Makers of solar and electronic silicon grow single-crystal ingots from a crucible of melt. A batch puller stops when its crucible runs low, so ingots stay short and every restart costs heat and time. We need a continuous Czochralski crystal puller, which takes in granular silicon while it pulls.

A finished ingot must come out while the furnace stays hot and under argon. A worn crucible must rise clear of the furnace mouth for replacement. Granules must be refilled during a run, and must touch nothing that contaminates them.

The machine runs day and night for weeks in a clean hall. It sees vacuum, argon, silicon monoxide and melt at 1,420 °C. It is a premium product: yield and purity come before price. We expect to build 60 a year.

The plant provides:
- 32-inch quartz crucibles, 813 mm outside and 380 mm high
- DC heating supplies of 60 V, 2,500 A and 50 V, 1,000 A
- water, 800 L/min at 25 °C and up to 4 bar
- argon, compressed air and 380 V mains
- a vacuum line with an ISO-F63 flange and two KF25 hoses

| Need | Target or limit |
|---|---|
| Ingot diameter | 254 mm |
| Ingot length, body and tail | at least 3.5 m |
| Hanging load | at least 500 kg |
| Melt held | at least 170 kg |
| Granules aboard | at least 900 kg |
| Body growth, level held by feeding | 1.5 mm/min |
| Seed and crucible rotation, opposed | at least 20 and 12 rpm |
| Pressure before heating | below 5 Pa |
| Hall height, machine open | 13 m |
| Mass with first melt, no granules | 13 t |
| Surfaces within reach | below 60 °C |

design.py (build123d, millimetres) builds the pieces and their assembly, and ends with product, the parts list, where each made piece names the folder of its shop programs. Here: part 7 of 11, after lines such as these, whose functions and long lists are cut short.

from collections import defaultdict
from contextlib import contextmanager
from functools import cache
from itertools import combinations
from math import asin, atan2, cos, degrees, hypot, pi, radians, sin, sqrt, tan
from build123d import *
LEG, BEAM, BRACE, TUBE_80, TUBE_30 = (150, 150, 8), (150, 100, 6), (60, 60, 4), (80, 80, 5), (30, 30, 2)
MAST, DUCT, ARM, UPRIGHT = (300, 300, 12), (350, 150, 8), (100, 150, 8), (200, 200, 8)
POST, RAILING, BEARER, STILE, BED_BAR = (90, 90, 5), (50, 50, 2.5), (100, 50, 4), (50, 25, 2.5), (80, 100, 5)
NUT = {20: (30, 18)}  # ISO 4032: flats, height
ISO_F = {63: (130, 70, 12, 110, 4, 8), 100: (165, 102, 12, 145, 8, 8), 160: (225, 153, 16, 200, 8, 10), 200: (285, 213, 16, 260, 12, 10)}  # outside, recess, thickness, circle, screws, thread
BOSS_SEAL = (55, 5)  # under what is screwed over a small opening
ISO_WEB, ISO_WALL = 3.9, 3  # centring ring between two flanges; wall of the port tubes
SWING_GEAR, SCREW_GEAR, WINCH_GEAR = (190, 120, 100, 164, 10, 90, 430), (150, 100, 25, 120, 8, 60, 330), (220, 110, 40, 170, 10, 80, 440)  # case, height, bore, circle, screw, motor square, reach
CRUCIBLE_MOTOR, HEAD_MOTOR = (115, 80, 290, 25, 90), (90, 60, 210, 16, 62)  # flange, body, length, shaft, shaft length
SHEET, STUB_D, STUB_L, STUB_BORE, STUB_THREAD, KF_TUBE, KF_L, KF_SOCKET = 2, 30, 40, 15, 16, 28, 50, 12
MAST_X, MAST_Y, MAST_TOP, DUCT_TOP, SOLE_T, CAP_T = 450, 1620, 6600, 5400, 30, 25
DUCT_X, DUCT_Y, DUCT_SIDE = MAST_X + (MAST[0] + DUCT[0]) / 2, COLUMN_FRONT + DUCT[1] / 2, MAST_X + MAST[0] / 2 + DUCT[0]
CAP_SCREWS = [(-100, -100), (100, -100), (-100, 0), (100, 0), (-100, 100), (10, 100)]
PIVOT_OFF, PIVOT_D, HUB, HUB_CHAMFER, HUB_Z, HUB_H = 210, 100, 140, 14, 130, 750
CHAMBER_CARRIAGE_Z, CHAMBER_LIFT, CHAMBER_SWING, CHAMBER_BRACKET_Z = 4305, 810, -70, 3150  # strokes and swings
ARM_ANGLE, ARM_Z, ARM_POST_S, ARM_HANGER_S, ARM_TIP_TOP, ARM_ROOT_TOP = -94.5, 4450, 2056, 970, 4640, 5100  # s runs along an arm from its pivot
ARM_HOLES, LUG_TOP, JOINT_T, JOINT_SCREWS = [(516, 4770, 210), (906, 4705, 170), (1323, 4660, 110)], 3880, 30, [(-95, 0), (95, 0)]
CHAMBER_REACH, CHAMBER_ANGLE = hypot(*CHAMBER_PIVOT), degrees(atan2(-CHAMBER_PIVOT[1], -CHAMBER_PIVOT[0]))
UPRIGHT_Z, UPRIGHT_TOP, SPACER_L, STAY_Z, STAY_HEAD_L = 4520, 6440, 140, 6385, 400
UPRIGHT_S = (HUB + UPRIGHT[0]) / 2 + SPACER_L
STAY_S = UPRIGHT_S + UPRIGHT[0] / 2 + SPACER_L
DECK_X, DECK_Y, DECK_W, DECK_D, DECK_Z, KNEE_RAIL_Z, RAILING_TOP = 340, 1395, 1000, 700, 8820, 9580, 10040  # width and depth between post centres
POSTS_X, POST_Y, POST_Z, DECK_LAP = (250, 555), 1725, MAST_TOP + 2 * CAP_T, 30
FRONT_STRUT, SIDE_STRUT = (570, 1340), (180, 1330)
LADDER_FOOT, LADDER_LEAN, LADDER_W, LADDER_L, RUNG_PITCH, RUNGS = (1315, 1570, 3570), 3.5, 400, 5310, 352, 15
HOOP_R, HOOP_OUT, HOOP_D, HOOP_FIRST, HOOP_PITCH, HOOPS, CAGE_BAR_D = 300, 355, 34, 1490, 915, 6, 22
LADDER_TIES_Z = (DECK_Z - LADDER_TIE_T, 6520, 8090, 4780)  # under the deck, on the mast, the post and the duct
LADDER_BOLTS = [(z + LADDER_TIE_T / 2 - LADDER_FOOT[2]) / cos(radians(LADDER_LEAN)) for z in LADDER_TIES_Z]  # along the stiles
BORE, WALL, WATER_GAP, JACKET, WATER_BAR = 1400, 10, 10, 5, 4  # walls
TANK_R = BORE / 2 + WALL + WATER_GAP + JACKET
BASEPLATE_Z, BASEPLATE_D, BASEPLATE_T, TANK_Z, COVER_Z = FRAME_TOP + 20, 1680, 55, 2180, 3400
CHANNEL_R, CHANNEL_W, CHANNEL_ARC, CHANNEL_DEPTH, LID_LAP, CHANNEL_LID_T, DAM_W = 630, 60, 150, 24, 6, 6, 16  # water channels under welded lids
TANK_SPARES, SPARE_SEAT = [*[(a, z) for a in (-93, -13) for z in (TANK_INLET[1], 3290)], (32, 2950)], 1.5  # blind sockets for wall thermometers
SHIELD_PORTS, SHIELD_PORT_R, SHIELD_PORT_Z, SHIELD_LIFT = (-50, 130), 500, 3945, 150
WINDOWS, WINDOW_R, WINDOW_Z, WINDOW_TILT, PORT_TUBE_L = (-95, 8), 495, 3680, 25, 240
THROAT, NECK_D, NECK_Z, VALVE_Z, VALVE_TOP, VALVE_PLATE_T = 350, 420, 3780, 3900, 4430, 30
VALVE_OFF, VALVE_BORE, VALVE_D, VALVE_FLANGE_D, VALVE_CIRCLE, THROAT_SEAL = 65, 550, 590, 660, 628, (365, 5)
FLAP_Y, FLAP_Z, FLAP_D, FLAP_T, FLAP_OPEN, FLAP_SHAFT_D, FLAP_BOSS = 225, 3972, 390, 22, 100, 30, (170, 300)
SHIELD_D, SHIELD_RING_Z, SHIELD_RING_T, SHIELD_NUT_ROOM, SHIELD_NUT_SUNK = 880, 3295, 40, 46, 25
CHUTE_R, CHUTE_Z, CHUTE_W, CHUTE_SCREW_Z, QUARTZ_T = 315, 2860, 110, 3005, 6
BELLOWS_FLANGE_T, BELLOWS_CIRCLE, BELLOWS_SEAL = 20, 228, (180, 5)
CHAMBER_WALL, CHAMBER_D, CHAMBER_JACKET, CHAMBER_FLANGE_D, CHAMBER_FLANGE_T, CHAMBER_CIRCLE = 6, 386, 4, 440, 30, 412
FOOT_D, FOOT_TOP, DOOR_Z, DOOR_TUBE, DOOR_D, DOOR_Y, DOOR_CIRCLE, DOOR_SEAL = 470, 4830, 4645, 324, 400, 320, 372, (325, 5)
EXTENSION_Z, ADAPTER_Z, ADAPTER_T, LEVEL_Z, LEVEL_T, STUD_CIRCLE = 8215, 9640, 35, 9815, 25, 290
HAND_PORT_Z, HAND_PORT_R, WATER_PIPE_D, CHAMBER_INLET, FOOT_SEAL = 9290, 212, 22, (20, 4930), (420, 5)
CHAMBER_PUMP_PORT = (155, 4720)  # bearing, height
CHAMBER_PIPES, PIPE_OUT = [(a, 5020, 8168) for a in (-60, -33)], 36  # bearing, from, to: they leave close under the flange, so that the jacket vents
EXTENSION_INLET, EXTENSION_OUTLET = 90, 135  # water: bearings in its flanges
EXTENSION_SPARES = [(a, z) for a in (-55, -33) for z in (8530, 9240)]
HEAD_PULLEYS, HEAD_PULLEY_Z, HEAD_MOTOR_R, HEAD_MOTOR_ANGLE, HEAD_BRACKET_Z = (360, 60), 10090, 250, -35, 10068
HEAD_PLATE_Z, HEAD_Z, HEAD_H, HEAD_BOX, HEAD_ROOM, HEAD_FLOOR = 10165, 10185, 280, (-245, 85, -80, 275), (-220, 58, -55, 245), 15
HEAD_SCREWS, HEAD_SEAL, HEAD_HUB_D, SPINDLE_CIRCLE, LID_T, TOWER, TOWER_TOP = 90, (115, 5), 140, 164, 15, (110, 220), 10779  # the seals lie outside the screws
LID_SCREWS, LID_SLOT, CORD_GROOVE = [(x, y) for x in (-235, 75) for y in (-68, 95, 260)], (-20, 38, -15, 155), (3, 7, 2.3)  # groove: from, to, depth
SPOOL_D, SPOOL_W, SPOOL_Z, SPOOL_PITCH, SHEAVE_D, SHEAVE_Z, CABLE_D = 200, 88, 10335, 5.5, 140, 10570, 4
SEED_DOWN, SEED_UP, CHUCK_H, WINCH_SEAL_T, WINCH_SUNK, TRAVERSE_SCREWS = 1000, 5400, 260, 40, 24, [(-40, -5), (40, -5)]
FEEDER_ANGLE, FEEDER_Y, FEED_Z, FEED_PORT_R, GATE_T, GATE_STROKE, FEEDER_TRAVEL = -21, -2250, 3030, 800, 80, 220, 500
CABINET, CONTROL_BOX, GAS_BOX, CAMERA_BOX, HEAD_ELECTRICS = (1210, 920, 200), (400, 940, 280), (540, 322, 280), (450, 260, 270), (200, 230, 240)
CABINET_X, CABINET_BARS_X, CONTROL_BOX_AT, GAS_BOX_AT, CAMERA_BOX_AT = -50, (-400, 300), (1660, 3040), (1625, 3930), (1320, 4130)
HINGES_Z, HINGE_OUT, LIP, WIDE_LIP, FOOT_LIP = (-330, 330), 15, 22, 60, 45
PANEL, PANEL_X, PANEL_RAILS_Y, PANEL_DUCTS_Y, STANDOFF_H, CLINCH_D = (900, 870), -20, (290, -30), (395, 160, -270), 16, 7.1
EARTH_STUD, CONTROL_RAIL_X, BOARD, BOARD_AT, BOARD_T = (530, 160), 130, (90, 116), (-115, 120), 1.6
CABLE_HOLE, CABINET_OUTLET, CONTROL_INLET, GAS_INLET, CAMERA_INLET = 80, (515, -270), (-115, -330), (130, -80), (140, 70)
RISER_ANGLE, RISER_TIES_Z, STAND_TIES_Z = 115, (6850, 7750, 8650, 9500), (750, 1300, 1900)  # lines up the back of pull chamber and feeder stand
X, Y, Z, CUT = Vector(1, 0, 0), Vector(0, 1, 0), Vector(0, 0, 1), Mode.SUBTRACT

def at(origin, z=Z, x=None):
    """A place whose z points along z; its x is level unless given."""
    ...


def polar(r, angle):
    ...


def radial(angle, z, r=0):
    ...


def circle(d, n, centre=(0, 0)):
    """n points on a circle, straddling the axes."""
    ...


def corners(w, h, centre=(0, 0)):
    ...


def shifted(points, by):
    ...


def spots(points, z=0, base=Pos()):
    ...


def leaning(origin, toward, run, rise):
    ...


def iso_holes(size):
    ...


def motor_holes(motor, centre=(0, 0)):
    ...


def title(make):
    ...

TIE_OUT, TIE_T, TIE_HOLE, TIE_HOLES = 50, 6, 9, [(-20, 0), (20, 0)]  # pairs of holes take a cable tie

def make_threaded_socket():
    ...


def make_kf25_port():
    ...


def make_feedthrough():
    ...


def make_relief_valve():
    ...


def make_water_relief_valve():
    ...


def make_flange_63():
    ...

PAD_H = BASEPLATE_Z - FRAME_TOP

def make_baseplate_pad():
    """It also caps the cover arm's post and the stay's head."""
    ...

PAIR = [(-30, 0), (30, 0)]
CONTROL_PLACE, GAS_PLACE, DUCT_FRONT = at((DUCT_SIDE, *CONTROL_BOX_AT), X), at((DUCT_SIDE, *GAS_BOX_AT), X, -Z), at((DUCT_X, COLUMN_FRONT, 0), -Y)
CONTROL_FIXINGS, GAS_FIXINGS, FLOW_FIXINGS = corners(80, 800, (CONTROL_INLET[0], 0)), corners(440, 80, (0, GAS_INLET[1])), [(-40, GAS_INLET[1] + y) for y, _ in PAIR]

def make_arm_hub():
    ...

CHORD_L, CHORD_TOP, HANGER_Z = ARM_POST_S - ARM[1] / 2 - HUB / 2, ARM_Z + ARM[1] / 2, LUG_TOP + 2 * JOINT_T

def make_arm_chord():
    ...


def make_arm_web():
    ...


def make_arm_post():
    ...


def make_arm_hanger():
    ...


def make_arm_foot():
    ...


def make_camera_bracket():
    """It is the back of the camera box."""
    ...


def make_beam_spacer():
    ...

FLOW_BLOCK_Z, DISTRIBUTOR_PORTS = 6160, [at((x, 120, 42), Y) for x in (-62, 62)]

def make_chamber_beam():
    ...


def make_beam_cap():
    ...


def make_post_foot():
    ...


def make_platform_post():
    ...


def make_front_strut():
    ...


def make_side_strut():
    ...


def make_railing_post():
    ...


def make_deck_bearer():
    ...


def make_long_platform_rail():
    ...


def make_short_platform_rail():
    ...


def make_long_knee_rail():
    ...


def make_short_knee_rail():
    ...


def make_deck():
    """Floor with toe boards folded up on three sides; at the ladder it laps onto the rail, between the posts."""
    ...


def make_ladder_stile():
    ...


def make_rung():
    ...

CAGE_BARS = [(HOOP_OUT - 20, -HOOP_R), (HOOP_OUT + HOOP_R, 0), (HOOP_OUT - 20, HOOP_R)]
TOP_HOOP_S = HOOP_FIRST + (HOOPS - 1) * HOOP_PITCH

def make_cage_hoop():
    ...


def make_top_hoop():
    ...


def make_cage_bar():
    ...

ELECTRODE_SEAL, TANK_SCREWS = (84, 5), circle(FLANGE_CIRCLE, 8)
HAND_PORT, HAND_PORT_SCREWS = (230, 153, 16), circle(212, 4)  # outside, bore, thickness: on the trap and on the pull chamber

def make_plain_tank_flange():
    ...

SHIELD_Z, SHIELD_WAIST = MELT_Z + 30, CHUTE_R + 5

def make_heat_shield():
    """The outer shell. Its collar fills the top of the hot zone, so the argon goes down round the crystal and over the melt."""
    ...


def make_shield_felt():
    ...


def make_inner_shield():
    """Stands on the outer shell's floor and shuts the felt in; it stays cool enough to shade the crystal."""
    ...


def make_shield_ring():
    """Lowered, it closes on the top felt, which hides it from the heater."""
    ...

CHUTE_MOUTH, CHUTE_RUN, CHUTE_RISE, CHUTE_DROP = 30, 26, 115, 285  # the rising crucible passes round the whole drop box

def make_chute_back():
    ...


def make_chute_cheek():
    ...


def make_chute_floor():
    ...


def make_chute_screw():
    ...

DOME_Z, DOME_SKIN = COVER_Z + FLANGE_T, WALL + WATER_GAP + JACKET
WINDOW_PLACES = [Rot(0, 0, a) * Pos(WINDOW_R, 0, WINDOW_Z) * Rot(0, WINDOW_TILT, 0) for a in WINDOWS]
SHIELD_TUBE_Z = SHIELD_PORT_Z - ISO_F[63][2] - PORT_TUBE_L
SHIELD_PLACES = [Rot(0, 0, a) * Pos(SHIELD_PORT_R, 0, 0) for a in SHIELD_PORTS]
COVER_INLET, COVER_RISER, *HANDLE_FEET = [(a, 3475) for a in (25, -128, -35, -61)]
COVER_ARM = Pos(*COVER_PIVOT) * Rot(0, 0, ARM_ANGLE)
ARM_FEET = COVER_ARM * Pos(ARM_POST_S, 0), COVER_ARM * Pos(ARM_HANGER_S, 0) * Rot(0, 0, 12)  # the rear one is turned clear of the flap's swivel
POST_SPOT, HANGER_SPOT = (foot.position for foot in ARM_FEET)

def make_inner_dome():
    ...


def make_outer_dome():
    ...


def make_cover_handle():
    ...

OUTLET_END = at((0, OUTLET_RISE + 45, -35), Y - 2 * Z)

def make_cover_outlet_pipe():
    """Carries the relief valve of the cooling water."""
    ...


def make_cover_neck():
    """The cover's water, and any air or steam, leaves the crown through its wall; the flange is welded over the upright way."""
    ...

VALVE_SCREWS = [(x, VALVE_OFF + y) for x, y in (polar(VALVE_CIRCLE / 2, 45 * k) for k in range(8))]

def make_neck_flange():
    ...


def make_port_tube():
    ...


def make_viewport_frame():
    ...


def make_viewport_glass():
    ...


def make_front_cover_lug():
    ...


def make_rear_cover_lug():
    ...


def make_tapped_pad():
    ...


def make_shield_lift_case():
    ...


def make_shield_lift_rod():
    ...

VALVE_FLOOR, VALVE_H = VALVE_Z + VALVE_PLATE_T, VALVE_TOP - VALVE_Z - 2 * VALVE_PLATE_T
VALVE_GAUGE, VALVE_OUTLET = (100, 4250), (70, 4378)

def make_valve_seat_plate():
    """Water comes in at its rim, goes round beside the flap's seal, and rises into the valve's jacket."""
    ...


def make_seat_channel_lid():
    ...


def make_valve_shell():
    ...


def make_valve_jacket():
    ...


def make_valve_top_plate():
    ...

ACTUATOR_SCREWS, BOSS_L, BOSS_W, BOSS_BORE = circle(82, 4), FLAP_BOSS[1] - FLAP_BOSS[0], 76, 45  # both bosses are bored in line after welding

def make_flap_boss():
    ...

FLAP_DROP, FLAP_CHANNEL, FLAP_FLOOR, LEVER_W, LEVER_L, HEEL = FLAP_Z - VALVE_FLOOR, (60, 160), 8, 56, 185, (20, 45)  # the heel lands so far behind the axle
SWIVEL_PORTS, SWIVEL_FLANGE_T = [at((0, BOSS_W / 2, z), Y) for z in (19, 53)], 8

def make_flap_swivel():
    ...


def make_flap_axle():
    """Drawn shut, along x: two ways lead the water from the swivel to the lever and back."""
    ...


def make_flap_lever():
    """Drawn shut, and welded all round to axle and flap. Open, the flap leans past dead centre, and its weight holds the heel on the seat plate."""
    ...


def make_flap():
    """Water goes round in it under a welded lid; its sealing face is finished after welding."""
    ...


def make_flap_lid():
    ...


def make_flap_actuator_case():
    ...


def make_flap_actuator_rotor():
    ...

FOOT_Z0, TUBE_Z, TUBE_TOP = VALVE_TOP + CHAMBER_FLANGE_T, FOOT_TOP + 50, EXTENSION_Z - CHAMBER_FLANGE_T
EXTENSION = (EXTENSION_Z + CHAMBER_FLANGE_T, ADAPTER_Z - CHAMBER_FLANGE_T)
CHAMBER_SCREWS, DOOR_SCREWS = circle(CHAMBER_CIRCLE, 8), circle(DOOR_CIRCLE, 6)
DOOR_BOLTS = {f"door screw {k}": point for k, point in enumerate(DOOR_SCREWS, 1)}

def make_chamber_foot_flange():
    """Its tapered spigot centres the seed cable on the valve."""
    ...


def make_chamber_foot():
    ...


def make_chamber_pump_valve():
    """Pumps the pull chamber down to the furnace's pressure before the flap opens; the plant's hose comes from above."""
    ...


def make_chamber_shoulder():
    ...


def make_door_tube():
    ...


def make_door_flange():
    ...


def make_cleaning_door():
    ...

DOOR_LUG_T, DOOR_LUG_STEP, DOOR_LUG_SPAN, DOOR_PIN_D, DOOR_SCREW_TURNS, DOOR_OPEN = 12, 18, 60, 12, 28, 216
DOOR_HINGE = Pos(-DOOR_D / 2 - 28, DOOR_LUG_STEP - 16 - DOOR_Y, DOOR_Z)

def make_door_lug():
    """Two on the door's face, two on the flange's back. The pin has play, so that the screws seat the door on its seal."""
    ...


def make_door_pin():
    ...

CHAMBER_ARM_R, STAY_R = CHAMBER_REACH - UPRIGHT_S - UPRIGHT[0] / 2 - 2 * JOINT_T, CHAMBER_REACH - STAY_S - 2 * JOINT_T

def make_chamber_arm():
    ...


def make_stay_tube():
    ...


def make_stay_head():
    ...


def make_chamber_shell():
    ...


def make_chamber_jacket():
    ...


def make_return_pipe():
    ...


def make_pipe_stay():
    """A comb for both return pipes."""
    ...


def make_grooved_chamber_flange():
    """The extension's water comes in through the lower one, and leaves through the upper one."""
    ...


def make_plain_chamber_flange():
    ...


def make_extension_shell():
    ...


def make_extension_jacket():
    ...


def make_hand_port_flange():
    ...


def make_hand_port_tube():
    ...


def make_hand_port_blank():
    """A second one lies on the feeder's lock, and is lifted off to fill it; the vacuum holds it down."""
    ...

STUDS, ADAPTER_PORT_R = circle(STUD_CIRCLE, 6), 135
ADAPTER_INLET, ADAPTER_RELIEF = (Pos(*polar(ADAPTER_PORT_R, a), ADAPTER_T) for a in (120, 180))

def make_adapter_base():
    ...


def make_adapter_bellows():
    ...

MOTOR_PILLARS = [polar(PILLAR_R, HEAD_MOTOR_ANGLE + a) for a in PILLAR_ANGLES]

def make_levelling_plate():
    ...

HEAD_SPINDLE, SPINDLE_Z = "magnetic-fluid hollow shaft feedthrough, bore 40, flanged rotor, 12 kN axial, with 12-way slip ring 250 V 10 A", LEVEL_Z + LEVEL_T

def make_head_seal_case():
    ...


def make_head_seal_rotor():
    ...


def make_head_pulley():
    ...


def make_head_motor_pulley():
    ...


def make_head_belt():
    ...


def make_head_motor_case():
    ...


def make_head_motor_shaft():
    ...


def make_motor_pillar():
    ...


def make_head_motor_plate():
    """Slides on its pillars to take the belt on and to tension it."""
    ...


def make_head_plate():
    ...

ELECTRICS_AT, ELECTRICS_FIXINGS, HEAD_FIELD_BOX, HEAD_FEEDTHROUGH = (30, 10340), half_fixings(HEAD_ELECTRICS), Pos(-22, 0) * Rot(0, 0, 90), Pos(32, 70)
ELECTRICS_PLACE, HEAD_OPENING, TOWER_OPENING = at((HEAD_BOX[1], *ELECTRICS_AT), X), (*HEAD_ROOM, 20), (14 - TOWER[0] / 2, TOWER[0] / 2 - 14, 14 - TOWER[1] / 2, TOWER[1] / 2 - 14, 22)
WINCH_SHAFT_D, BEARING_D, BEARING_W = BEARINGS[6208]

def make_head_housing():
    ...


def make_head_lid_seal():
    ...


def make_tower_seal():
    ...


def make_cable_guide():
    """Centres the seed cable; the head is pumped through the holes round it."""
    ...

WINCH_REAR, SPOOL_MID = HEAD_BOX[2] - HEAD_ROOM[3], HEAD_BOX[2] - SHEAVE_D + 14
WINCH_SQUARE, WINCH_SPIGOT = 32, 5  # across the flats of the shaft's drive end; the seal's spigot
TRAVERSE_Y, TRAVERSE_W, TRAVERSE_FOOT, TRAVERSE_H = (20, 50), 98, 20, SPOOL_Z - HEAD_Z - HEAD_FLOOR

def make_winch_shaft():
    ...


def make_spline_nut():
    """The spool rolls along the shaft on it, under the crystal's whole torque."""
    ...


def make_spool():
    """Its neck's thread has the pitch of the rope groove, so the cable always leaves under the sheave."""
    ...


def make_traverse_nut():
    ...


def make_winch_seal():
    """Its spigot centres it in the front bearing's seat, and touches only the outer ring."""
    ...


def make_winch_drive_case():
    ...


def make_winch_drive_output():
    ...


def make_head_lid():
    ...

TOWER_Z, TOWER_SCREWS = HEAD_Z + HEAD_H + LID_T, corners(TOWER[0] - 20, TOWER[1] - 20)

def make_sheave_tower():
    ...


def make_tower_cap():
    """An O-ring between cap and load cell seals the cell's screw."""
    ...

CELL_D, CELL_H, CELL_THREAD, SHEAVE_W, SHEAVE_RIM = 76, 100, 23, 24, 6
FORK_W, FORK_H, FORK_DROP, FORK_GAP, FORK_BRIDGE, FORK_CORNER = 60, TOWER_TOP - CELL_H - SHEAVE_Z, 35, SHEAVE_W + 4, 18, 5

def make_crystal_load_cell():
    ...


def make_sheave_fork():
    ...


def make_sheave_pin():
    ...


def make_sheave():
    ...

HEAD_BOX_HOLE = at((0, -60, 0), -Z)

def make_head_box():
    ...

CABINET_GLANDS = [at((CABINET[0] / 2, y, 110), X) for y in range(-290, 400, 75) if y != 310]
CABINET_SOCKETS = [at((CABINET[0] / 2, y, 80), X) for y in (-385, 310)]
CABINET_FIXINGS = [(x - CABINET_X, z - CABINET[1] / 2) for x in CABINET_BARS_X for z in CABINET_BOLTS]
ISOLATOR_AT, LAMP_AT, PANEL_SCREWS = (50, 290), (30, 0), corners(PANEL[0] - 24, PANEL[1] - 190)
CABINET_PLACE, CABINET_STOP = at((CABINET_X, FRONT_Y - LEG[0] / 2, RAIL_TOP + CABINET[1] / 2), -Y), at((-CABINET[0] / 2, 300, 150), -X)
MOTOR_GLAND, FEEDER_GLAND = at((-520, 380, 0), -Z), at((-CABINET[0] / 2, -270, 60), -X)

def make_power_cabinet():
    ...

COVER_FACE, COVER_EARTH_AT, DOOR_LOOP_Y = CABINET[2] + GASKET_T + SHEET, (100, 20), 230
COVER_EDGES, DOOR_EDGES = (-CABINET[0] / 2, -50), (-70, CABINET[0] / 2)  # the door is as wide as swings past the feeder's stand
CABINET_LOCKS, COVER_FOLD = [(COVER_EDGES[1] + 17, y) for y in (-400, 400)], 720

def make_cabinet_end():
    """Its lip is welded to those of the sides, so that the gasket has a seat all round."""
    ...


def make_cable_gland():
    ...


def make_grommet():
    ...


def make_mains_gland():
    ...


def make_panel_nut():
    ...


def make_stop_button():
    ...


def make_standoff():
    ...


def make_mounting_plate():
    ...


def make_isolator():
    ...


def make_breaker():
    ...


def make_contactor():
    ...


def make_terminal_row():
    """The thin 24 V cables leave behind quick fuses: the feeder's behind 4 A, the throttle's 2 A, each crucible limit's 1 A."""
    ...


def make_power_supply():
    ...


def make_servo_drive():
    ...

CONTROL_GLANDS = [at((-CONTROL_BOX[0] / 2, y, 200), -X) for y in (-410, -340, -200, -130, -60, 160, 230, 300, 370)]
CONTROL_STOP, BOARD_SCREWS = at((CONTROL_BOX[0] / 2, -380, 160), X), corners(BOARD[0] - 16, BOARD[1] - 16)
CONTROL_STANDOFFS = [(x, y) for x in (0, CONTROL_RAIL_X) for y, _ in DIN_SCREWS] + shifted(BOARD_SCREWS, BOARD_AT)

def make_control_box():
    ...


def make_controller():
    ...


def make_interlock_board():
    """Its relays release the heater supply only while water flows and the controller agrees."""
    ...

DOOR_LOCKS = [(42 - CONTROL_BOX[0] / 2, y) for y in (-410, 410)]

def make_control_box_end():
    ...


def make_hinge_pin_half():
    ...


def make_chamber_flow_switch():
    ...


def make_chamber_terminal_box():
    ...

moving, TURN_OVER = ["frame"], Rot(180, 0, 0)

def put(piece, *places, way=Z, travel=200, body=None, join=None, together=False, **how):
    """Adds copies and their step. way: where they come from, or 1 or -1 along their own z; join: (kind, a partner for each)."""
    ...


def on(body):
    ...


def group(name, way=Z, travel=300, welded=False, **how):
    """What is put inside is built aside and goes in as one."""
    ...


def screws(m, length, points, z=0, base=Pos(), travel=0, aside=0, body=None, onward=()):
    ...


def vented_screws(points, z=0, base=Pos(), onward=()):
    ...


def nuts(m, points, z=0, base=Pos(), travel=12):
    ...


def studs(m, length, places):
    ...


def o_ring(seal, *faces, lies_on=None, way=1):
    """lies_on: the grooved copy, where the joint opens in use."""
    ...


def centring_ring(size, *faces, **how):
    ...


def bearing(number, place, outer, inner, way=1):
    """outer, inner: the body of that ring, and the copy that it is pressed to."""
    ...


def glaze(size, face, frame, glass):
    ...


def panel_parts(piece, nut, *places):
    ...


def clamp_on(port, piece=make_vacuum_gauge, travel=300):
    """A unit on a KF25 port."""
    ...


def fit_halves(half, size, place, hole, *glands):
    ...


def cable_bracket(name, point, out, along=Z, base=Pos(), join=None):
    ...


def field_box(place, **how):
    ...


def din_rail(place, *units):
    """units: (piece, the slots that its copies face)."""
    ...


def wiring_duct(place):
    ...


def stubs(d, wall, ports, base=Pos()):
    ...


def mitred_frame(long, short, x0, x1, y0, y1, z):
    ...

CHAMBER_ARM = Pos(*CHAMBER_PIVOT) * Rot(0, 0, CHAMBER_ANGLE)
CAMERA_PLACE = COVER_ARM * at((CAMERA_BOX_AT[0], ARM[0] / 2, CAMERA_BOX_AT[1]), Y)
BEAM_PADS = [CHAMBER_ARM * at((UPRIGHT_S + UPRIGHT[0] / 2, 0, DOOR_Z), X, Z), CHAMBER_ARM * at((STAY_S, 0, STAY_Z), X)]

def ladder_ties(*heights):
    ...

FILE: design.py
def build_cover_arm(place, out):
    with group("cover arm weldment", welded=True):
        hub = put(make_arm_hub, place)
        put(make_arm_chord, COVER_ARM * at((HUB / 2, 0, ARM_Z), X), way=out)
        put(make_arm_web, COVER_ARM * at((HUB / 2, 10, CHORD_TOP), -Y))
        put(make_arm_post, COVER_ARM * at((ARM_POST_S, 0, HANGER_Z), Z, Y), way=out)
        put(make_baseplate_pad, COVER_ARM * at((ARM_POST_S, 0, ARM_TIP_TOP - PAD_H / 2), Z, Y))  # it takes an eye bolt
        put(make_arm_hanger, COVER_ARM * Pos(ARM_HANGER_S, 0, HANGER_Z), way=-Z)
        put(make_arm_foot, *[foot * Pos(0, 0, HANGER_Z - JOINT_T) for foot in ARM_FEET], way=-Z)
        put(make_camera_bracket, CAMERA_PLACE, way=1)
        cable_bracket("arm root", (400, -ARM[0] / 2, ARM_Z - 30), -Y, Z, COVER_ARM)
        cable_bracket("arm middle", (800, -ARM[0] / 2, ARM_Z), -Y, -X, COVER_ARM)
    return hub


def build_chamber_arm(place, out):
    with group("chamber arm weldment", welded=True):
        hub = put(make_arm_hub, place)
        put(make_beam_spacer, *[CHAMBER_ARM * at((HUB / 2, 0, CHAMBER_CARRIAGE_Z + HUB_Z + z), X) for z in (180, HUB_H - 90)], way=out)
        put(make_chamber_beam, CHAMBER_ARM * Pos(UPRIGHT_S, 0, UPRIGHT_Z), way=out)
        put(make_beam_cap, CHAMBER_ARM * Pos(UPRIGHT_S, 0, UPRIGHT_TOP))
        put(make_beam_spacer, CHAMBER_ARM * at((STAY_S - SPACER_L, 0, STAY_Z), X, Z), way=out)
        put(make_tapped_pad, *BEAM_PADS, way=out)
        cable_bracket("beam foot", (UPRIGHT_S - UPRIGHT[0] / 2 + UPRIGHT[2], 0, UPRIGHT_Z + 30), X, Z, CHAMBER_ARM)
    side = CHAMBER_ARM * at((UPRIGHT_S, UPRIGHT[1] / 2, FLOW_BLOCK_Z), Y)
    put(make_chamber_flow_switch, side, way=1, travel=50)
    screws(8, 20, PAIR, 10, side)
    return hub


def fit_cover():
    chute, valve, flap = Rot(0, 0, FEEDER_ANGLE - 90), Pos(0, VALVE_OFF), Pos(0, FLAP_Y, FLAP_Z) * Rot(-FLAP_OPEN, 0, 0)
    spindle, inner, riser = at((0, FLAP_Y, FLAP_Z), -X), CHUTE_R + QUARTZ_T, radial(*COVER_RISER, TANK_R - JACKET)
    swivel = at((FLAP_BOSS[1], FLAP_Y, FLAP_Z), X)
    with group("cover with shield", travel=900):
        with group("cover", welded=True):
            put(make_plain_tank_flange, Pos(0, 0, COVER_Z))
            put(make_inner_dome, Pos(0, 0, DOME_Z))
            put(make_outer_dome, Pos(0, 0, DOME_Z))
            for lug, spot in ((make_front_cover_lug, POST_SPOT), (make_rear_cover_lug, HANGER_SPOT)):
                put(lug, at((0, 0, DOME_Z), Z, spot), travel=250)
            put(make_cover_neck, Pos(0, 0, NECK_Z))
            put(make_neck_flange, Pos(0, 0, VALVE_Z - VALVE_PLATE_T))
            put(make_port_tube, *WINDOW_PLACES, way=1)
            put(make_port_tube, *[q * Pos(0, 0, SHIELD_TUBE_Z) for q in SHIELD_PLACES])
            put(make_flange_63, *[q * Pos(0, 0, PORT_TUBE_L) for q in WINDOW_PLACES], *[q * Pos(0, 0, SHIELD_PORT_Z - ISO_F[63][2]) for q in SHIELD_PLACES], way=1)
            stubs(2 * TANK_R, JACKET, [COVER_INLET])
            put(make_cover_handle, Pos(0, 0, DOME_Z), way=Vector(polar(1, sum(angle for angle, _ in HANDLE_FEET) / 2)))
            put(make_cover_outlet_pipe, riser, way=1)
            put(make_threaded_socket, riser * OUTLET_END, way=1)
            put(make_tapped_pad, *[foot * Pos(0, 0, LUG_TOP) for foot in ARM_FEET])
        put(make_water_relief_valve, riser * OUTLET_END * Pos(0, 0, STUB_L), way=1, travel=20)
        for port in (q * Pos(0, 0, PORT_TUBE_L + ISO_F[63][2]) for q in WINDOW_PLACES):
            glaze(63, port, make_viewport_frame, make_viewport_glass)
            screws(8, 35, iso_holes(63), ISO_F[63][2], port * TURN_OVER, aside=20, onward=[Plane(port).z_dir * 300])
        for port in (q * Pos(0, 0, SHIELD_PORT_Z) for q in SHIELD_PLACES):
            centring_ring(63, port)
            put(make_shield_lift_case, port * Pos(0, 0, ISO_WEB), travel=700)
            put(make_shield_lift_rod, port * Pos(0, 0, ISO_WEB), body="shield", together=True)
            screws(8, 35, iso_holes(63), ISO_F[63][2], port * TURN_OVER)
        with on("shield"):
            with group("heat shield", -Z):
                outer = put(make_heat_shield, chute * Pos(0, 0, SHIELD_Z), join=("rests", ["Shield ring-1"]))
                for piece in (make_shield_felt, make_inner_shield):
                    put(piece, Pos(0, 0, SHIELD_Z), travel=700, join=("rests", outer))
                put(make_shield_ring, Pos(0, 0, SHIELD_RING_Z), way=-Z, travel=700)
                with group("drop box", Plane(chute).x_dir, welded=True):
                    put(make_chute_back, chute * radial(0, CHUTE_SCREW_Z, CHUTE_R))
                    put(make_chute_cheek, *[chute * at((inner, y, CHUTE_Z), -Y) for y in (CHUTE_W / 2, QUARTZ_T - CHUTE_W / 2)], way=Plane(chute).x_dir)
                    put(make_chute_floor, chute * at((inner + CHUTE_MOUTH + CHUTE_RUN / 2, 0, CHUTE_Z + CHUTE_RISE / 2), (CHUTE_RISE, 0, -CHUTE_RUN)), way=1)
                put(make_chute_screw, *spots(PAIR, 0, chute * radial(0, CHUTE_SCREW_Z, inner)), way=1)
            for port in SHIELD_PLACES:
                nuts(20, [(0, 0)], 0, port * at((0, 0, SHIELD_RING_Z + SHIELD_NUT_SUNK), -Z), 45)
    o_ring(THROAT_SEAL, Pos(0, 0, VALVE_Z))
    with group("valve housing", welded=True):
        put(make_valve_seat_plate, Pos(0, 0, VALVE_Z))
        put(make_seat_channel_lid, Pos(0, 0, VALVE_Z), way=-Z)
        put(make_valve_shell, valve * Pos(0, 0, VALVE_FLOOR))
        put(make_valve_jacket, valve * Pos(0, 0, VALVE_FLOOR), travel=VALVE_H + 10)
        put(make_valve_top_plate, Pos(0, 0, VALVE_FLOOR + VALVE_H))
        put(make_flap_boss, spindle * Pos(0, 0, FLAP_BOSS[0]), swivel * Pos(0, 0, -BOSS_L), way=1)
        port = put(make_kf25_port, valve * radial(*VALVE_GAUGE, VALVE_BORE / 2), way=1)
        stubs(VALVE_D, 3, [VALVE_OUTLET], valve)
        cable_bracket("valve", (0, VALVE_FLANGE_D / 2 - 10, VALVE_FLOOR), Z, -X, valve * Rot(0, 0, 8))
    screws(12, 50, VALVE_SCREWS, VALVE_FLOOR)
    clamp_on(*port)
    o_ring(THROAT_SEAL, Pos(0, 0, VALVE_FLOOR), lies_on="Valve seat plate-1")
    o_ring(BOSS_SEAL, spindle * Pos(0, 0, FLAP_BOSS[1]), swivel)
    with on("flap"):
        with group("flap", welded=True, path=[(0, 0, 5), (0, -225, 0), (0, 0, 600)]):
            put(make_flap, flap * Pos(0, -FLAP_Y, -FLAP_DROP))
            put(make_flap_lid, flap * Pos(0, -FLAP_Y, FLAP_T - CHANNEL_LID_T - FLAP_DROP), way=1)
            put(make_flap_lever, flap, way=1)
            put(make_flap_axle, flap, way=Vector(0, *polar(1, -33 - FLAP_OPEN)))
        put(make_flap_actuator_rotor, spindle * Pos(0, 0, FLAP_BOSS[1]) * Rot(0, 0, FLAP_OPEN), way=1)
    put(make_flap_actuator_case, spindle * Pos(0, 0, FLAP_BOSS[1]), together=True)
    screws(8, 120, ACTUATOR_SCREWS, FLAP_BOSS[1] + 110, spindle)
    put(make_flap_swivel, swivel, way=1, travel=170)
    screws(8, 20, ACTUATOR_SCREWS, SWIVEL_FLANGE_T, swivel)
    o_ring(FOOT_SEAL, Pos(0, 0, VALVE_TOP), lies_on="Valve top plate-1")


def fit_pull_chamber():
    back, top = CHAMBER_ANGLE + 180, ADAPTER_Z + ADAPTER_T
    with group("pull chamber", welded=True):
        put(make_chamber_foot_flange, Pos(0, 0, VALVE_TOP))
        put(make_chamber_foot, Pos(0, 0, FOOT_Z0))
        port = put(make_kf25_port, radial(*CHAMBER_PUMP_PORT, FOOT_D / 2 - 12), way=1)
        put(make_door_tube, radial(-90, DOOR_Z), way=1)
        put(make_door_flange, radial(-90, DOOR_Z, DOOR_Y - 20), way=1)
        lugs = put(make_door_lug, *[DOOR_HINGE * Pos(0, 0, z) for z in (DOOR_LUG_SPAN / 2, -DOOR_LUG_SPAN / 2 - DOOR_LUG_T)], way=-X)
        put(make_chamber_shoulder, Pos(0, 0, FOOT_TOP))
        put(make_chamber_shell, Pos(0, 0, TUBE_Z))
        put(make_chamber_jacket, Pos(0, 0, TUBE_Z), travel=TUBE_TOP - FOOT_TOP)
        put(make_plain_chamber_flange, Pos(0, 0, TUBE_TOP))
        put(make_chamber_arm, radial(back, DOOR_Z), way=1)
        put(make_stay_tube, radial(back, STAY_Z), way=1)
        put(make_baseplate_pad, radial(back, STAY_Z, STAY_R - STAY_HEAD_L - PAD_H) * Rot(0, 0, 90), way=1)
        put(make_stay_head, radial(back, STAY_Z, STAY_R - STAY_HEAD_L), way=1)
        put(make_arm_foot, *[q * Pos(0, 0, JOINT_T) for q in BEAM_PADS], way=-1)
        stubs(CHAMBER_D, CHAMBER_JACKET, [CHAMBER_INLET])
        cable_bracket("stay", (STAY_S + 2 * JOINT_T + 35, 0, STAY_Z + BEAM[1] / 2), Z, X, CHAMBER_ARM)
        for z in RISER_TIES_Z[:2]:
            cable_bracket(f"riser {z}", (CHAMBER_D / 2, TIE_T / 2, z), X, -Z, Rot(0, 0, RISER_ANGLE))
        _, bottom, outlet = CHAMBER_PIPES[0]
        put(make_pipe_stay, Pos(0, 0, bottom + 100), Pos(0, 0, (bottom + outlet) / 2), way=(X - Y).normalized())
        for angle, *_ in CHAMBER_PIPES:
            put(make_return_pipe, radial(angle, outlet, CHAMBER_D / 2 - CHAMBER_JACKET), way=1)
    for pad in BEAM_PADS:
        screws(20, 60, JOINT_SCREWS, 2 * JOINT_T, pad)
    clamp_on(*port, make_chamber_pump_valve)
    o_ring(DOOR_SEAL, radial(-90, DOOR_Z, DOOR_Y))
    with on("cleaning door"), group("cleaning door", -Y, 80, welded=True):
        put(make_cleaning_door, radial(-90, DOOR_Z, DOOR_Y))
        put(make_door_lug, *[DOOR_HINGE * Pos(0, 0, z) * TURN_OVER for z in (DOOR_LUG_SPAN / 2 - 1, DOOR_LUG_T - DOOR_LUG_SPAN / 2)], way=-Y)
    put(make_door_pin, DOOR_HINGE * Pos(0, 0, DOOR_LUG_SPAN / 2 + DOOR_LUG_T), travel=105, join=("rests", lugs))
    for name, point in DOOR_BOLTS.items():
        screws(10, 40, [point], 16, radial(-90, DOOR_Z, DOOR_Y), body=name)
    o_ring(THROAT_SEAL, at((0, 0, EXTENSION_Z), -Z), way=-1)
    with group("extension", welded=True):
        put(make_grooved_chamber_flange, Rot(0, 0, EXTENSION_INLET + 90) * at((0, 0, EXTENSION[0]), -Z))
        put(make_extension_shell, Pos(0, 0, EXTENSION[0]))
        put(make_extension_jacket, Pos(0, 0, EXTENSION[0]), travel=ADAPTER_Z - EXTENSION_Z)
        put(make_grooved_chamber_flange, Rot(0, 0, EXTENSION_OUTLET - 90) * Pos(0, 0, EXTENSION[1]))
        put(make_hand_port_tube, radial(0, HAND_PORT_Z), way=1)
        put(make_hand_port_flange, radial(0, HAND_PORT_Z, HAND_PORT_R - HAND_PORT[2]), way=1)
        stubs(CHAMBER_D, SPARE_SEAT, EXTENSION_SPARES)
        for z in RISER_TIES_Z[2:]:
            cable_bracket(f"riser {z}", (CHAMBER_D / 2, TIE_T / 2, z), X, -Z, Rot(0, 0, RISER_ANGLE))
    screws(12, 50, CHAMBER_SCREWS, 0, at((0, 0, TUBE_TOP), -Z))
    hand_port = radial(0, HAND_PORT_Z, HAND_PORT_R)
    o_ring(BELLOWS_SEAL, hand_port)
    put(make_hand_port_blank, hand_port, way=1, travel=40)
    screws(8, 35, HAND_PORT_SCREWS, HAND_PORT[2], hand_port)
    o_ring(THROAT_SEAL, Pos(0, 0, ADAPTER_Z))
    with group("levelling adapter"):
        base = put(make_adapter_base, Pos(0, 0, ADAPTER_Z))
        bellows = put(make_adapter_bellows, Pos(0, 0, top), join=("weld", base))
        studs(20, 220, spots(STUDS, SPINDLE_Z + 34))
        nuts(20, STUDS, LEVEL_Z - NUT[20][1], travel=80)
        put(make_levelling_plate, Pos(0, 0, LEVEL_Z), join=("weld", bellows))
        nuts(20, STUDS, SPINDLE_Z, travel=40)
        put(make_relief_valve, Pos(0, 0, ADAPTER_Z) * ADAPTER_RELIEF, path=[(0, 0, 20), (-150, 0, 0)])
    screws(12, 50, CHAMBER_SCREWS, top)
    cap = CHAMBER_ARM * Pos(UPRIGHT_S, 0, UPRIGHT_TOP + 12)
    put(make_chamber_terminal_box, cap)
    screws(8, 20, [(0, -75), (0, 75)], 10, cap)


WINCH, SHEAVE = at((-SPOOL_D / 2, HEAD_BOX[2], SPOOL_Z), -Y), at((0, SHEAVE_D / 2, SHEAVE_Z), X)

def fit_seed_head():
    turn, tower = Rot(0, 0, HEAD_MOTOR_ANGLE), Pos(0, SHEAVE_D / 2)
    motor, nut = turn * Pos(HEAD_MOTOR_R, 0, HEAD_BRACKET_Z), Pos(-SPOOL_D / 2, 0, HEAD_Z + HEAD_FLOOR)
    o_ring(ELECTRODE_SEAL, Pos(0, 0, SPINDLE_Z))
    put(make_head_seal_case, Pos(0, 0, SPINDLE_Z))
    put(make_head_seal_rotor, Pos(0, 0, SPINDLE_Z), body="head", together=True)
    screws(10, 40, circle(SPINDLE_CIRCLE, 4), SPINDLE_Z + 15)
    put(make_motor_pillar, *spots(MOTOR_PILLARS, SPINDLE_Z))
    screws(12, 50, [(x, -y) for x, y in MOTOR_PILLARS], 0, at((0, 0, LEVEL_Z), -Z))
    put(make_head_motor_plate, turn * Pos(0, 0, HEAD_BRACKET_Z))
    screws(8, 35, MOTOR_PILLARS, HEAD_BRACKET_Z + 12)
    put(make_head_motor_case, motor, way=-Z, travel=70)
    output = put(make_head_motor_shaft, motor, body="head motor", together=True)
    screws(8, 20, motor_holes(HEAD_MOTOR), 10, motor * TURN_OVER)
    put(make_head_motor_pulley, turn * Pos(HEAD_MOTOR_R, 0, HEAD_PULLEY_Z), body="head motor", join=("press", output))
    with on("head"):
        for piece, z in ((make_head_pulley, HEAD_PULLEY_Z), (make_head_plate, HEAD_PLATE_Z), (make_head_housing, HEAD_Z)):
            o_ring(HEAD_SEAL, Pos(0, 0, z))
            put(piece, Pos(0, 0, z))
        screws(8, 120, circle(HEAD_SCREWS, 4), HEAD_Z + HEAD_FLOOR)
        put(make_cable_guide, Pos(0, 0, HEAD_Z), travel=HEAD_H + 20, join=("press", ["Head housing-1"]))
        put(make_head_belt, turn * Pos(0, 0, HEAD_PULLEY_Z), body="chamber", in_place="wound")
        with group("spool"):
            put(make_traverse_nut, nut)
            spool = put(make_spool, WINCH * Pos(0, 0, SPOOL_MID), way=-1, body="spool")
            put(make_spline_nut, WINCH * Pos(0, 0, SPOOL_MID), way=-1, body="spool", join=("press", spool))
        vented_screws(TRAVERSE_SCREWS, TRAVERSE_FOOT, nut)
        bearing(6208, WINCH * Pos(0, 0, WINCH_REAR - BEARING_W), ("head", "Head housing-1"), ("winch", "Winch shaft-1"))
        put(make_winch_shaft, WINCH, way=1, travel=360, body="winch")
        bearing(6208, WINCH * Pos(0, 0, -WINCH_SPIGOT - BEARING_W), ("head", "Head housing-1"), ("winch", "Winch shaft-1"))
        o_ring(HEAD_SEAL, WINCH * TURN_OVER, way=-1)
        put(make_winch_seal, WINCH * Pos(0, 0, WINCH_SEAL_T) * TURN_OVER, way=-1)
        put(make_winch_drive_case, WINCH * Pos(0, 0, WINCH_SEAL_T) * Rot(0, 0, 180), way=1)
        put(make_winch_drive_output, WINCH * Pos(0, 0, WINCH_SEAL_T), body="winch", together=True)
        screws(WINCH_GEAR[4], 140, circle(WINCH_GEAR[3], 4), WINCH_SEAL_T + WINCH_GEAR[1] - WINCH_SUNK, WINCH, 170)
        put(make_head_lid_seal, Pos(0, 0, HEAD_Z + HEAD_H), travel=20)
        put(make_feedthrough, ELECTRICS_PLACE * HEAD_FEEDTHROUGH, way=1, travel=30)
        with group("head lid", welded=True):
            put(make_head_lid, Pos(0, 0, HEAD_Z + HEAD_H))
            put(make_sheave_tower, tower * Pos(0, 0, TOWER_Z))
        screws(8, 35, LID_SCREWS, TOWER_Z)
        put(make_tower_seal, tower * Pos(0, 0, TOWER_TOP), travel=20)
        with group("weighing sheave", travel=320):
            put(make_tower_cap, tower * Pos(0, 0, TOWER_TOP))
            o_ring(BOSS_SEAL, tower * at((0, 0, TOWER_TOP), -Z))
            put(make_crystal_load_cell, tower * Pos(0, 0, TOWER_TOP - CELL_H), way=-Z)
            screws(12, 35, [(0, 0)], TOWER_TOP + LID_T, tower)
            fork = put(make_sheave_fork, tower * Pos(0, 0, SHEAVE_Z), way=-Z)
            screws(12, 35, [(0, 0)], FORK_BRIDGE, tower * at((0, 0, SHEAVE_Z + FORK_H), -Z))
            with group("sheave", -Z):
                put(make_sheave, SHEAVE, body="sheave")
                bearing(6208, SHEAVE * Pos(0, 0, -BEARING_W / 2), ("sheave", "Sheave-1"), ("head", "Sheave pin-1"))
            put(make_sheave_pin, SHEAVE * Pos(0, 0, -FORK_W / 2), way=1, join=("press", fork))
        screws(8, 35, TOWER_SCREWS, TOWER_TOP + LID_T, tower)
        field_box(ELECTRICS_PLACE * HEAD_FIELD_BOX)
        fit_halves(make_head_box, HEAD_ELECTRICS, ELECTRICS_PLACE, HEAD_BOX_HOLE, make_cable_gland, make_cable_gland)


def fit_platform():
    x0, x1, y0, y1, half = DECK_X - DECK_W / 2, DECK_X + DECK_W / 2, DECK_Y - DECK_D / 2, DECK_Y + DECK_D / 2, RAILING[0] / 2
    ladder = Pos(LADDER_FOOT) * Rot(0, -LADDER_LEAN, 0)
    with group("platform", welded=True):
        put(make_post_foot, Pos(MAST_X, MAST_Y, POST_Z - CAP_T))
        put(make_platform_post, *[Pos(x, POST_Y, POST_Z) for x in POSTS_X])
        put(make_front_strut, *[leaning((x, POST_Y - POST[1] / 2, DECK_Z - FRONT_STRUT[1]), -Y, *FRONT_STRUT) for x in POSTS_X], way=-Y)
        put(make_side_strut, leaning((POSTS_X[1] + POST[0] / 2, y1 - 5, DECK_Z - SIDE_STRUT[1]), X, *SIDE_STRUT), way=X)
        put(make_deck_bearer, *[at((x, y0 + half, DECK_Z + half), Y) for x in POSTS_X])
        mitred_frame(make_long_platform_rail, make_short_platform_rail, x0, x1, y0, y1, DECK_Z + half)
        put(make_deck, Pos(DECK_X, DECK_Y, DECK_Z + 2 * half))
        put(make_railing_post, *spots([*corners(DECK_W, DECK_D, (DECK_X, DECK_Y)), (DECK_X, y0), (DECK_X, y1), (x0, DECK_Y)], DECK_Z + 2 * half))
        put(make_long_knee_rail, *[at((x + half, y, KNEE_RAIL_Z), X) for x in (x0, DECK_X) for y in (y0, y1)])
        put(make_short_knee_rail, *[at((x, y + half, KNEE_RAIL_Z), Y) for x, y in ((x0, y0), (x0, DECK_Y), (x1, y0))])
        mitred_frame(make_long_platform_rail, make_short_platform_rail, x0, x1, y0, y1, RAILING_TOP - half)
        put(make_long_knee_rail, at((x1, DECK_Y - half + TUBE_30[0] / 2, RAILING_TOP - 2 * half), -Z), way=X)  # as a post that ends at the knee rail: the ladder side is open below it
        put(make_top_hoop, ladder * Pos(0, 0, TOP_HOOP_S), way=X)
        ladder_ties(*LADDER_TIES_Z[::2])
    screws(16, 70, CAP_SCREWS, POST_Z, Pos(MAST_X, MAST_Y))
    with group("ladder", welded=True, path=[numbers(Plane(ladder).z_dir * -40), (300, 0, 0)]):  # the cage's bars plug into the top hoop
        put(make_ladder_stile, ladder * Pos(0, -LADDER_W / 2))
        put(make_rung, *[ladder * at((0, (STILE[1] - LADDER_W) / 2, 75 + k * RUNG_PITCH), Y) for k in range(RUNGS)], way=Y)
        put(make_ladder_stile, ladder * Pos(0, LADDER_W / 2), way=Y)
        put(make_cage_hoop, *[ladder * Pos(0, 0, HOOP_FIRST + k * HOOP_PITCH) for k in range(HOOPS - 1)], way=X)
        put(make_cage_bar, *spots(CAGE_BARS, HOOP_FIRST - HOOP_D / 2, ladder), way=1, travel=HOOPS * HOOP_PITCH)
    for stile in (ladder * at(way * LADDER_W / 2, -way) for way in (-Y, Y)):
        screws(10, 40, [(0, s) for s in LADDER_BOLTS], STILE[1] / 2, stile)


CONTROL_HINGE = (DUCT_SIDE + CONTROL_BOX[2] + SHEET + HINGE_OUT, CONTROL_BOX_AT[0] + CONTROL_BOX[0] / 2 + 10)
LATCHES, LATCH_PLACES = ("lower latch", "upper latch"), spots(DOOR_LOCKS, CONTROL_BOX[2] + SHEET, CONTROL_PLACE)
HINGES, PANEL_PLACE = [Pos(*CONTROL_HINGE, CONTROL_BOX_AT[1] + z) for z in HINGES_Z], CABINET_PLACE * Pos(PANEL_X, 0, STANDOFF_H + 3)
CABINET_LATCHES = dict(zip(("lower cabinet latch", "upper cabinet latch"), spots(CABINET_LOCKS, COVER_FACE, CABINET_PLACE)))
CABINET_HINGES, CABINET_DOOR_OPEN = [CABINET_PLACE * at((DOOR_EDGES[1] + 10, y, COVER_FACE + HINGE_OUT), Y, Z) for y in HINGES_Z], 120


def welded_box(body, ends, size, place):
    with group(title(body).lower() + " shell", welded=True):
        box = put(body, place)
        put(ends, *[place * Rot(0, 0, angle) * at((0, size[1] / 2, 0), -Y, X) for angle in (0, 180)], way=-1, travel=30)
    return box


def fit_power_cabinet():
    with group("power cabinet", -Y):
        box = welded_box(make_power_cabinet, make_cabinet_end, CABINET, CABINET_PLACE)
        put(make_hinge_pin_half, *CABINET_HINGES, way=X, join=("weld", box))
        cable_bracket("cabinet side", (CABINET[0] / 2 - SHEET, DOOR_LOOP_Y, 50), -X, Y, CABINET_PLACE, ("weld", box))
        put(make_standoff, *spots([*PANEL_SCREWS, EARTH_STUD], 0, CABINET_PLACE * Pos(PANEL_X, 0)), way=-1, travel=20, join=("press", box))
        put(make_grommet, CABINET_PLACE * Pos(*CABINET_OUTLET), way=1, travel=20, join=("snap", box))
        for piece, holes in ((make_cable_gland, [MOTOR_GLAND, *CABINET_GLANDS]), (make_mains_gland, [*CABINET_SOCKETS, FEEDER_GLAND])):
            put(piece, *[CABINET_PLACE * q for q in holes], way=1, travel=20, join=("snap", box))
        panel_parts(make_stop_button, make_panel_nut, CABINET_PLACE * CABINET_STOP)
    screws(8, 20, CABINET_FIXINGS, SHEET, CABINET_PLACE)
    with group("panel", -Y):
        put(make_mounting_plate, PANEL_PLACE * Pos(0, 0, -3))
        for y in PANEL_DUCTS_Y:
            wiring_duct(PANEL_PLACE * Pos(0, y))
        din_rail(PANEL_PLACE * Pos(0, PANEL_RAILS_Y[0]), (make_terminal_row, [8]), (make_isolator, [2]), (make_breaker, [-2, 0]), (make_contactor, [-4, -6]))
        din_rail(PANEL_PLACE * Pos(0, PANEL_RAILS_Y[1]), (make_terminal_row, [8]), (make_power_supply, [3]), (make_servo_drive, range(-11, 2, 2)))
    screws(5, 12, PANEL_SCREWS, 0, PANEL_PLACE, 200)
    screws(5, 12, [EARTH_STUD], -3, PANEL_PLACE, 200)


def fit_control_box():
    upright = lambda x: CONTROL_PLACE * Pos(x, 0, STANDOFF_H) * Rot(0, 0, 90)
    with group("control box", X):
        box = welded_box(make_control_box, make_control_box_end, CONTROL_BOX, CONTROL_PLACE)
        put(make_hinge_pin_half, *HINGES, way=Y, join=("weld", box))
        put(make_standoff, *spots(CONTROL_STANDOFFS, 0, CONTROL_PLACE), way=-1, travel=20, join=("press", box))
        put(make_cable_gland, *[CONTROL_PLACE * q for q in CONTROL_GLANDS], way=1, travel=20, join=("snap", box))
        panel_parts(make_stop_button, make_panel_nut, CONTROL_PLACE * CONTROL_STOP)
    screws(8, 20, CONTROL_FIXINGS, SHEET, CONTROL_PLACE)
    wiring_duct(upright(0))
    din_rail(upright(CONTROL_RAIL_X), (make_controller, [4.5]))
    put(make_interlock_board, CONTROL_PLACE * Pos(*BOARD_AT, STANDOFF_H), way=1, travel=280)
    screws(5, 12, shifted(BOARD_SCREWS, BOARD_AT), STANDOFF_H + BOARD_T, CONTROL_PLACE)
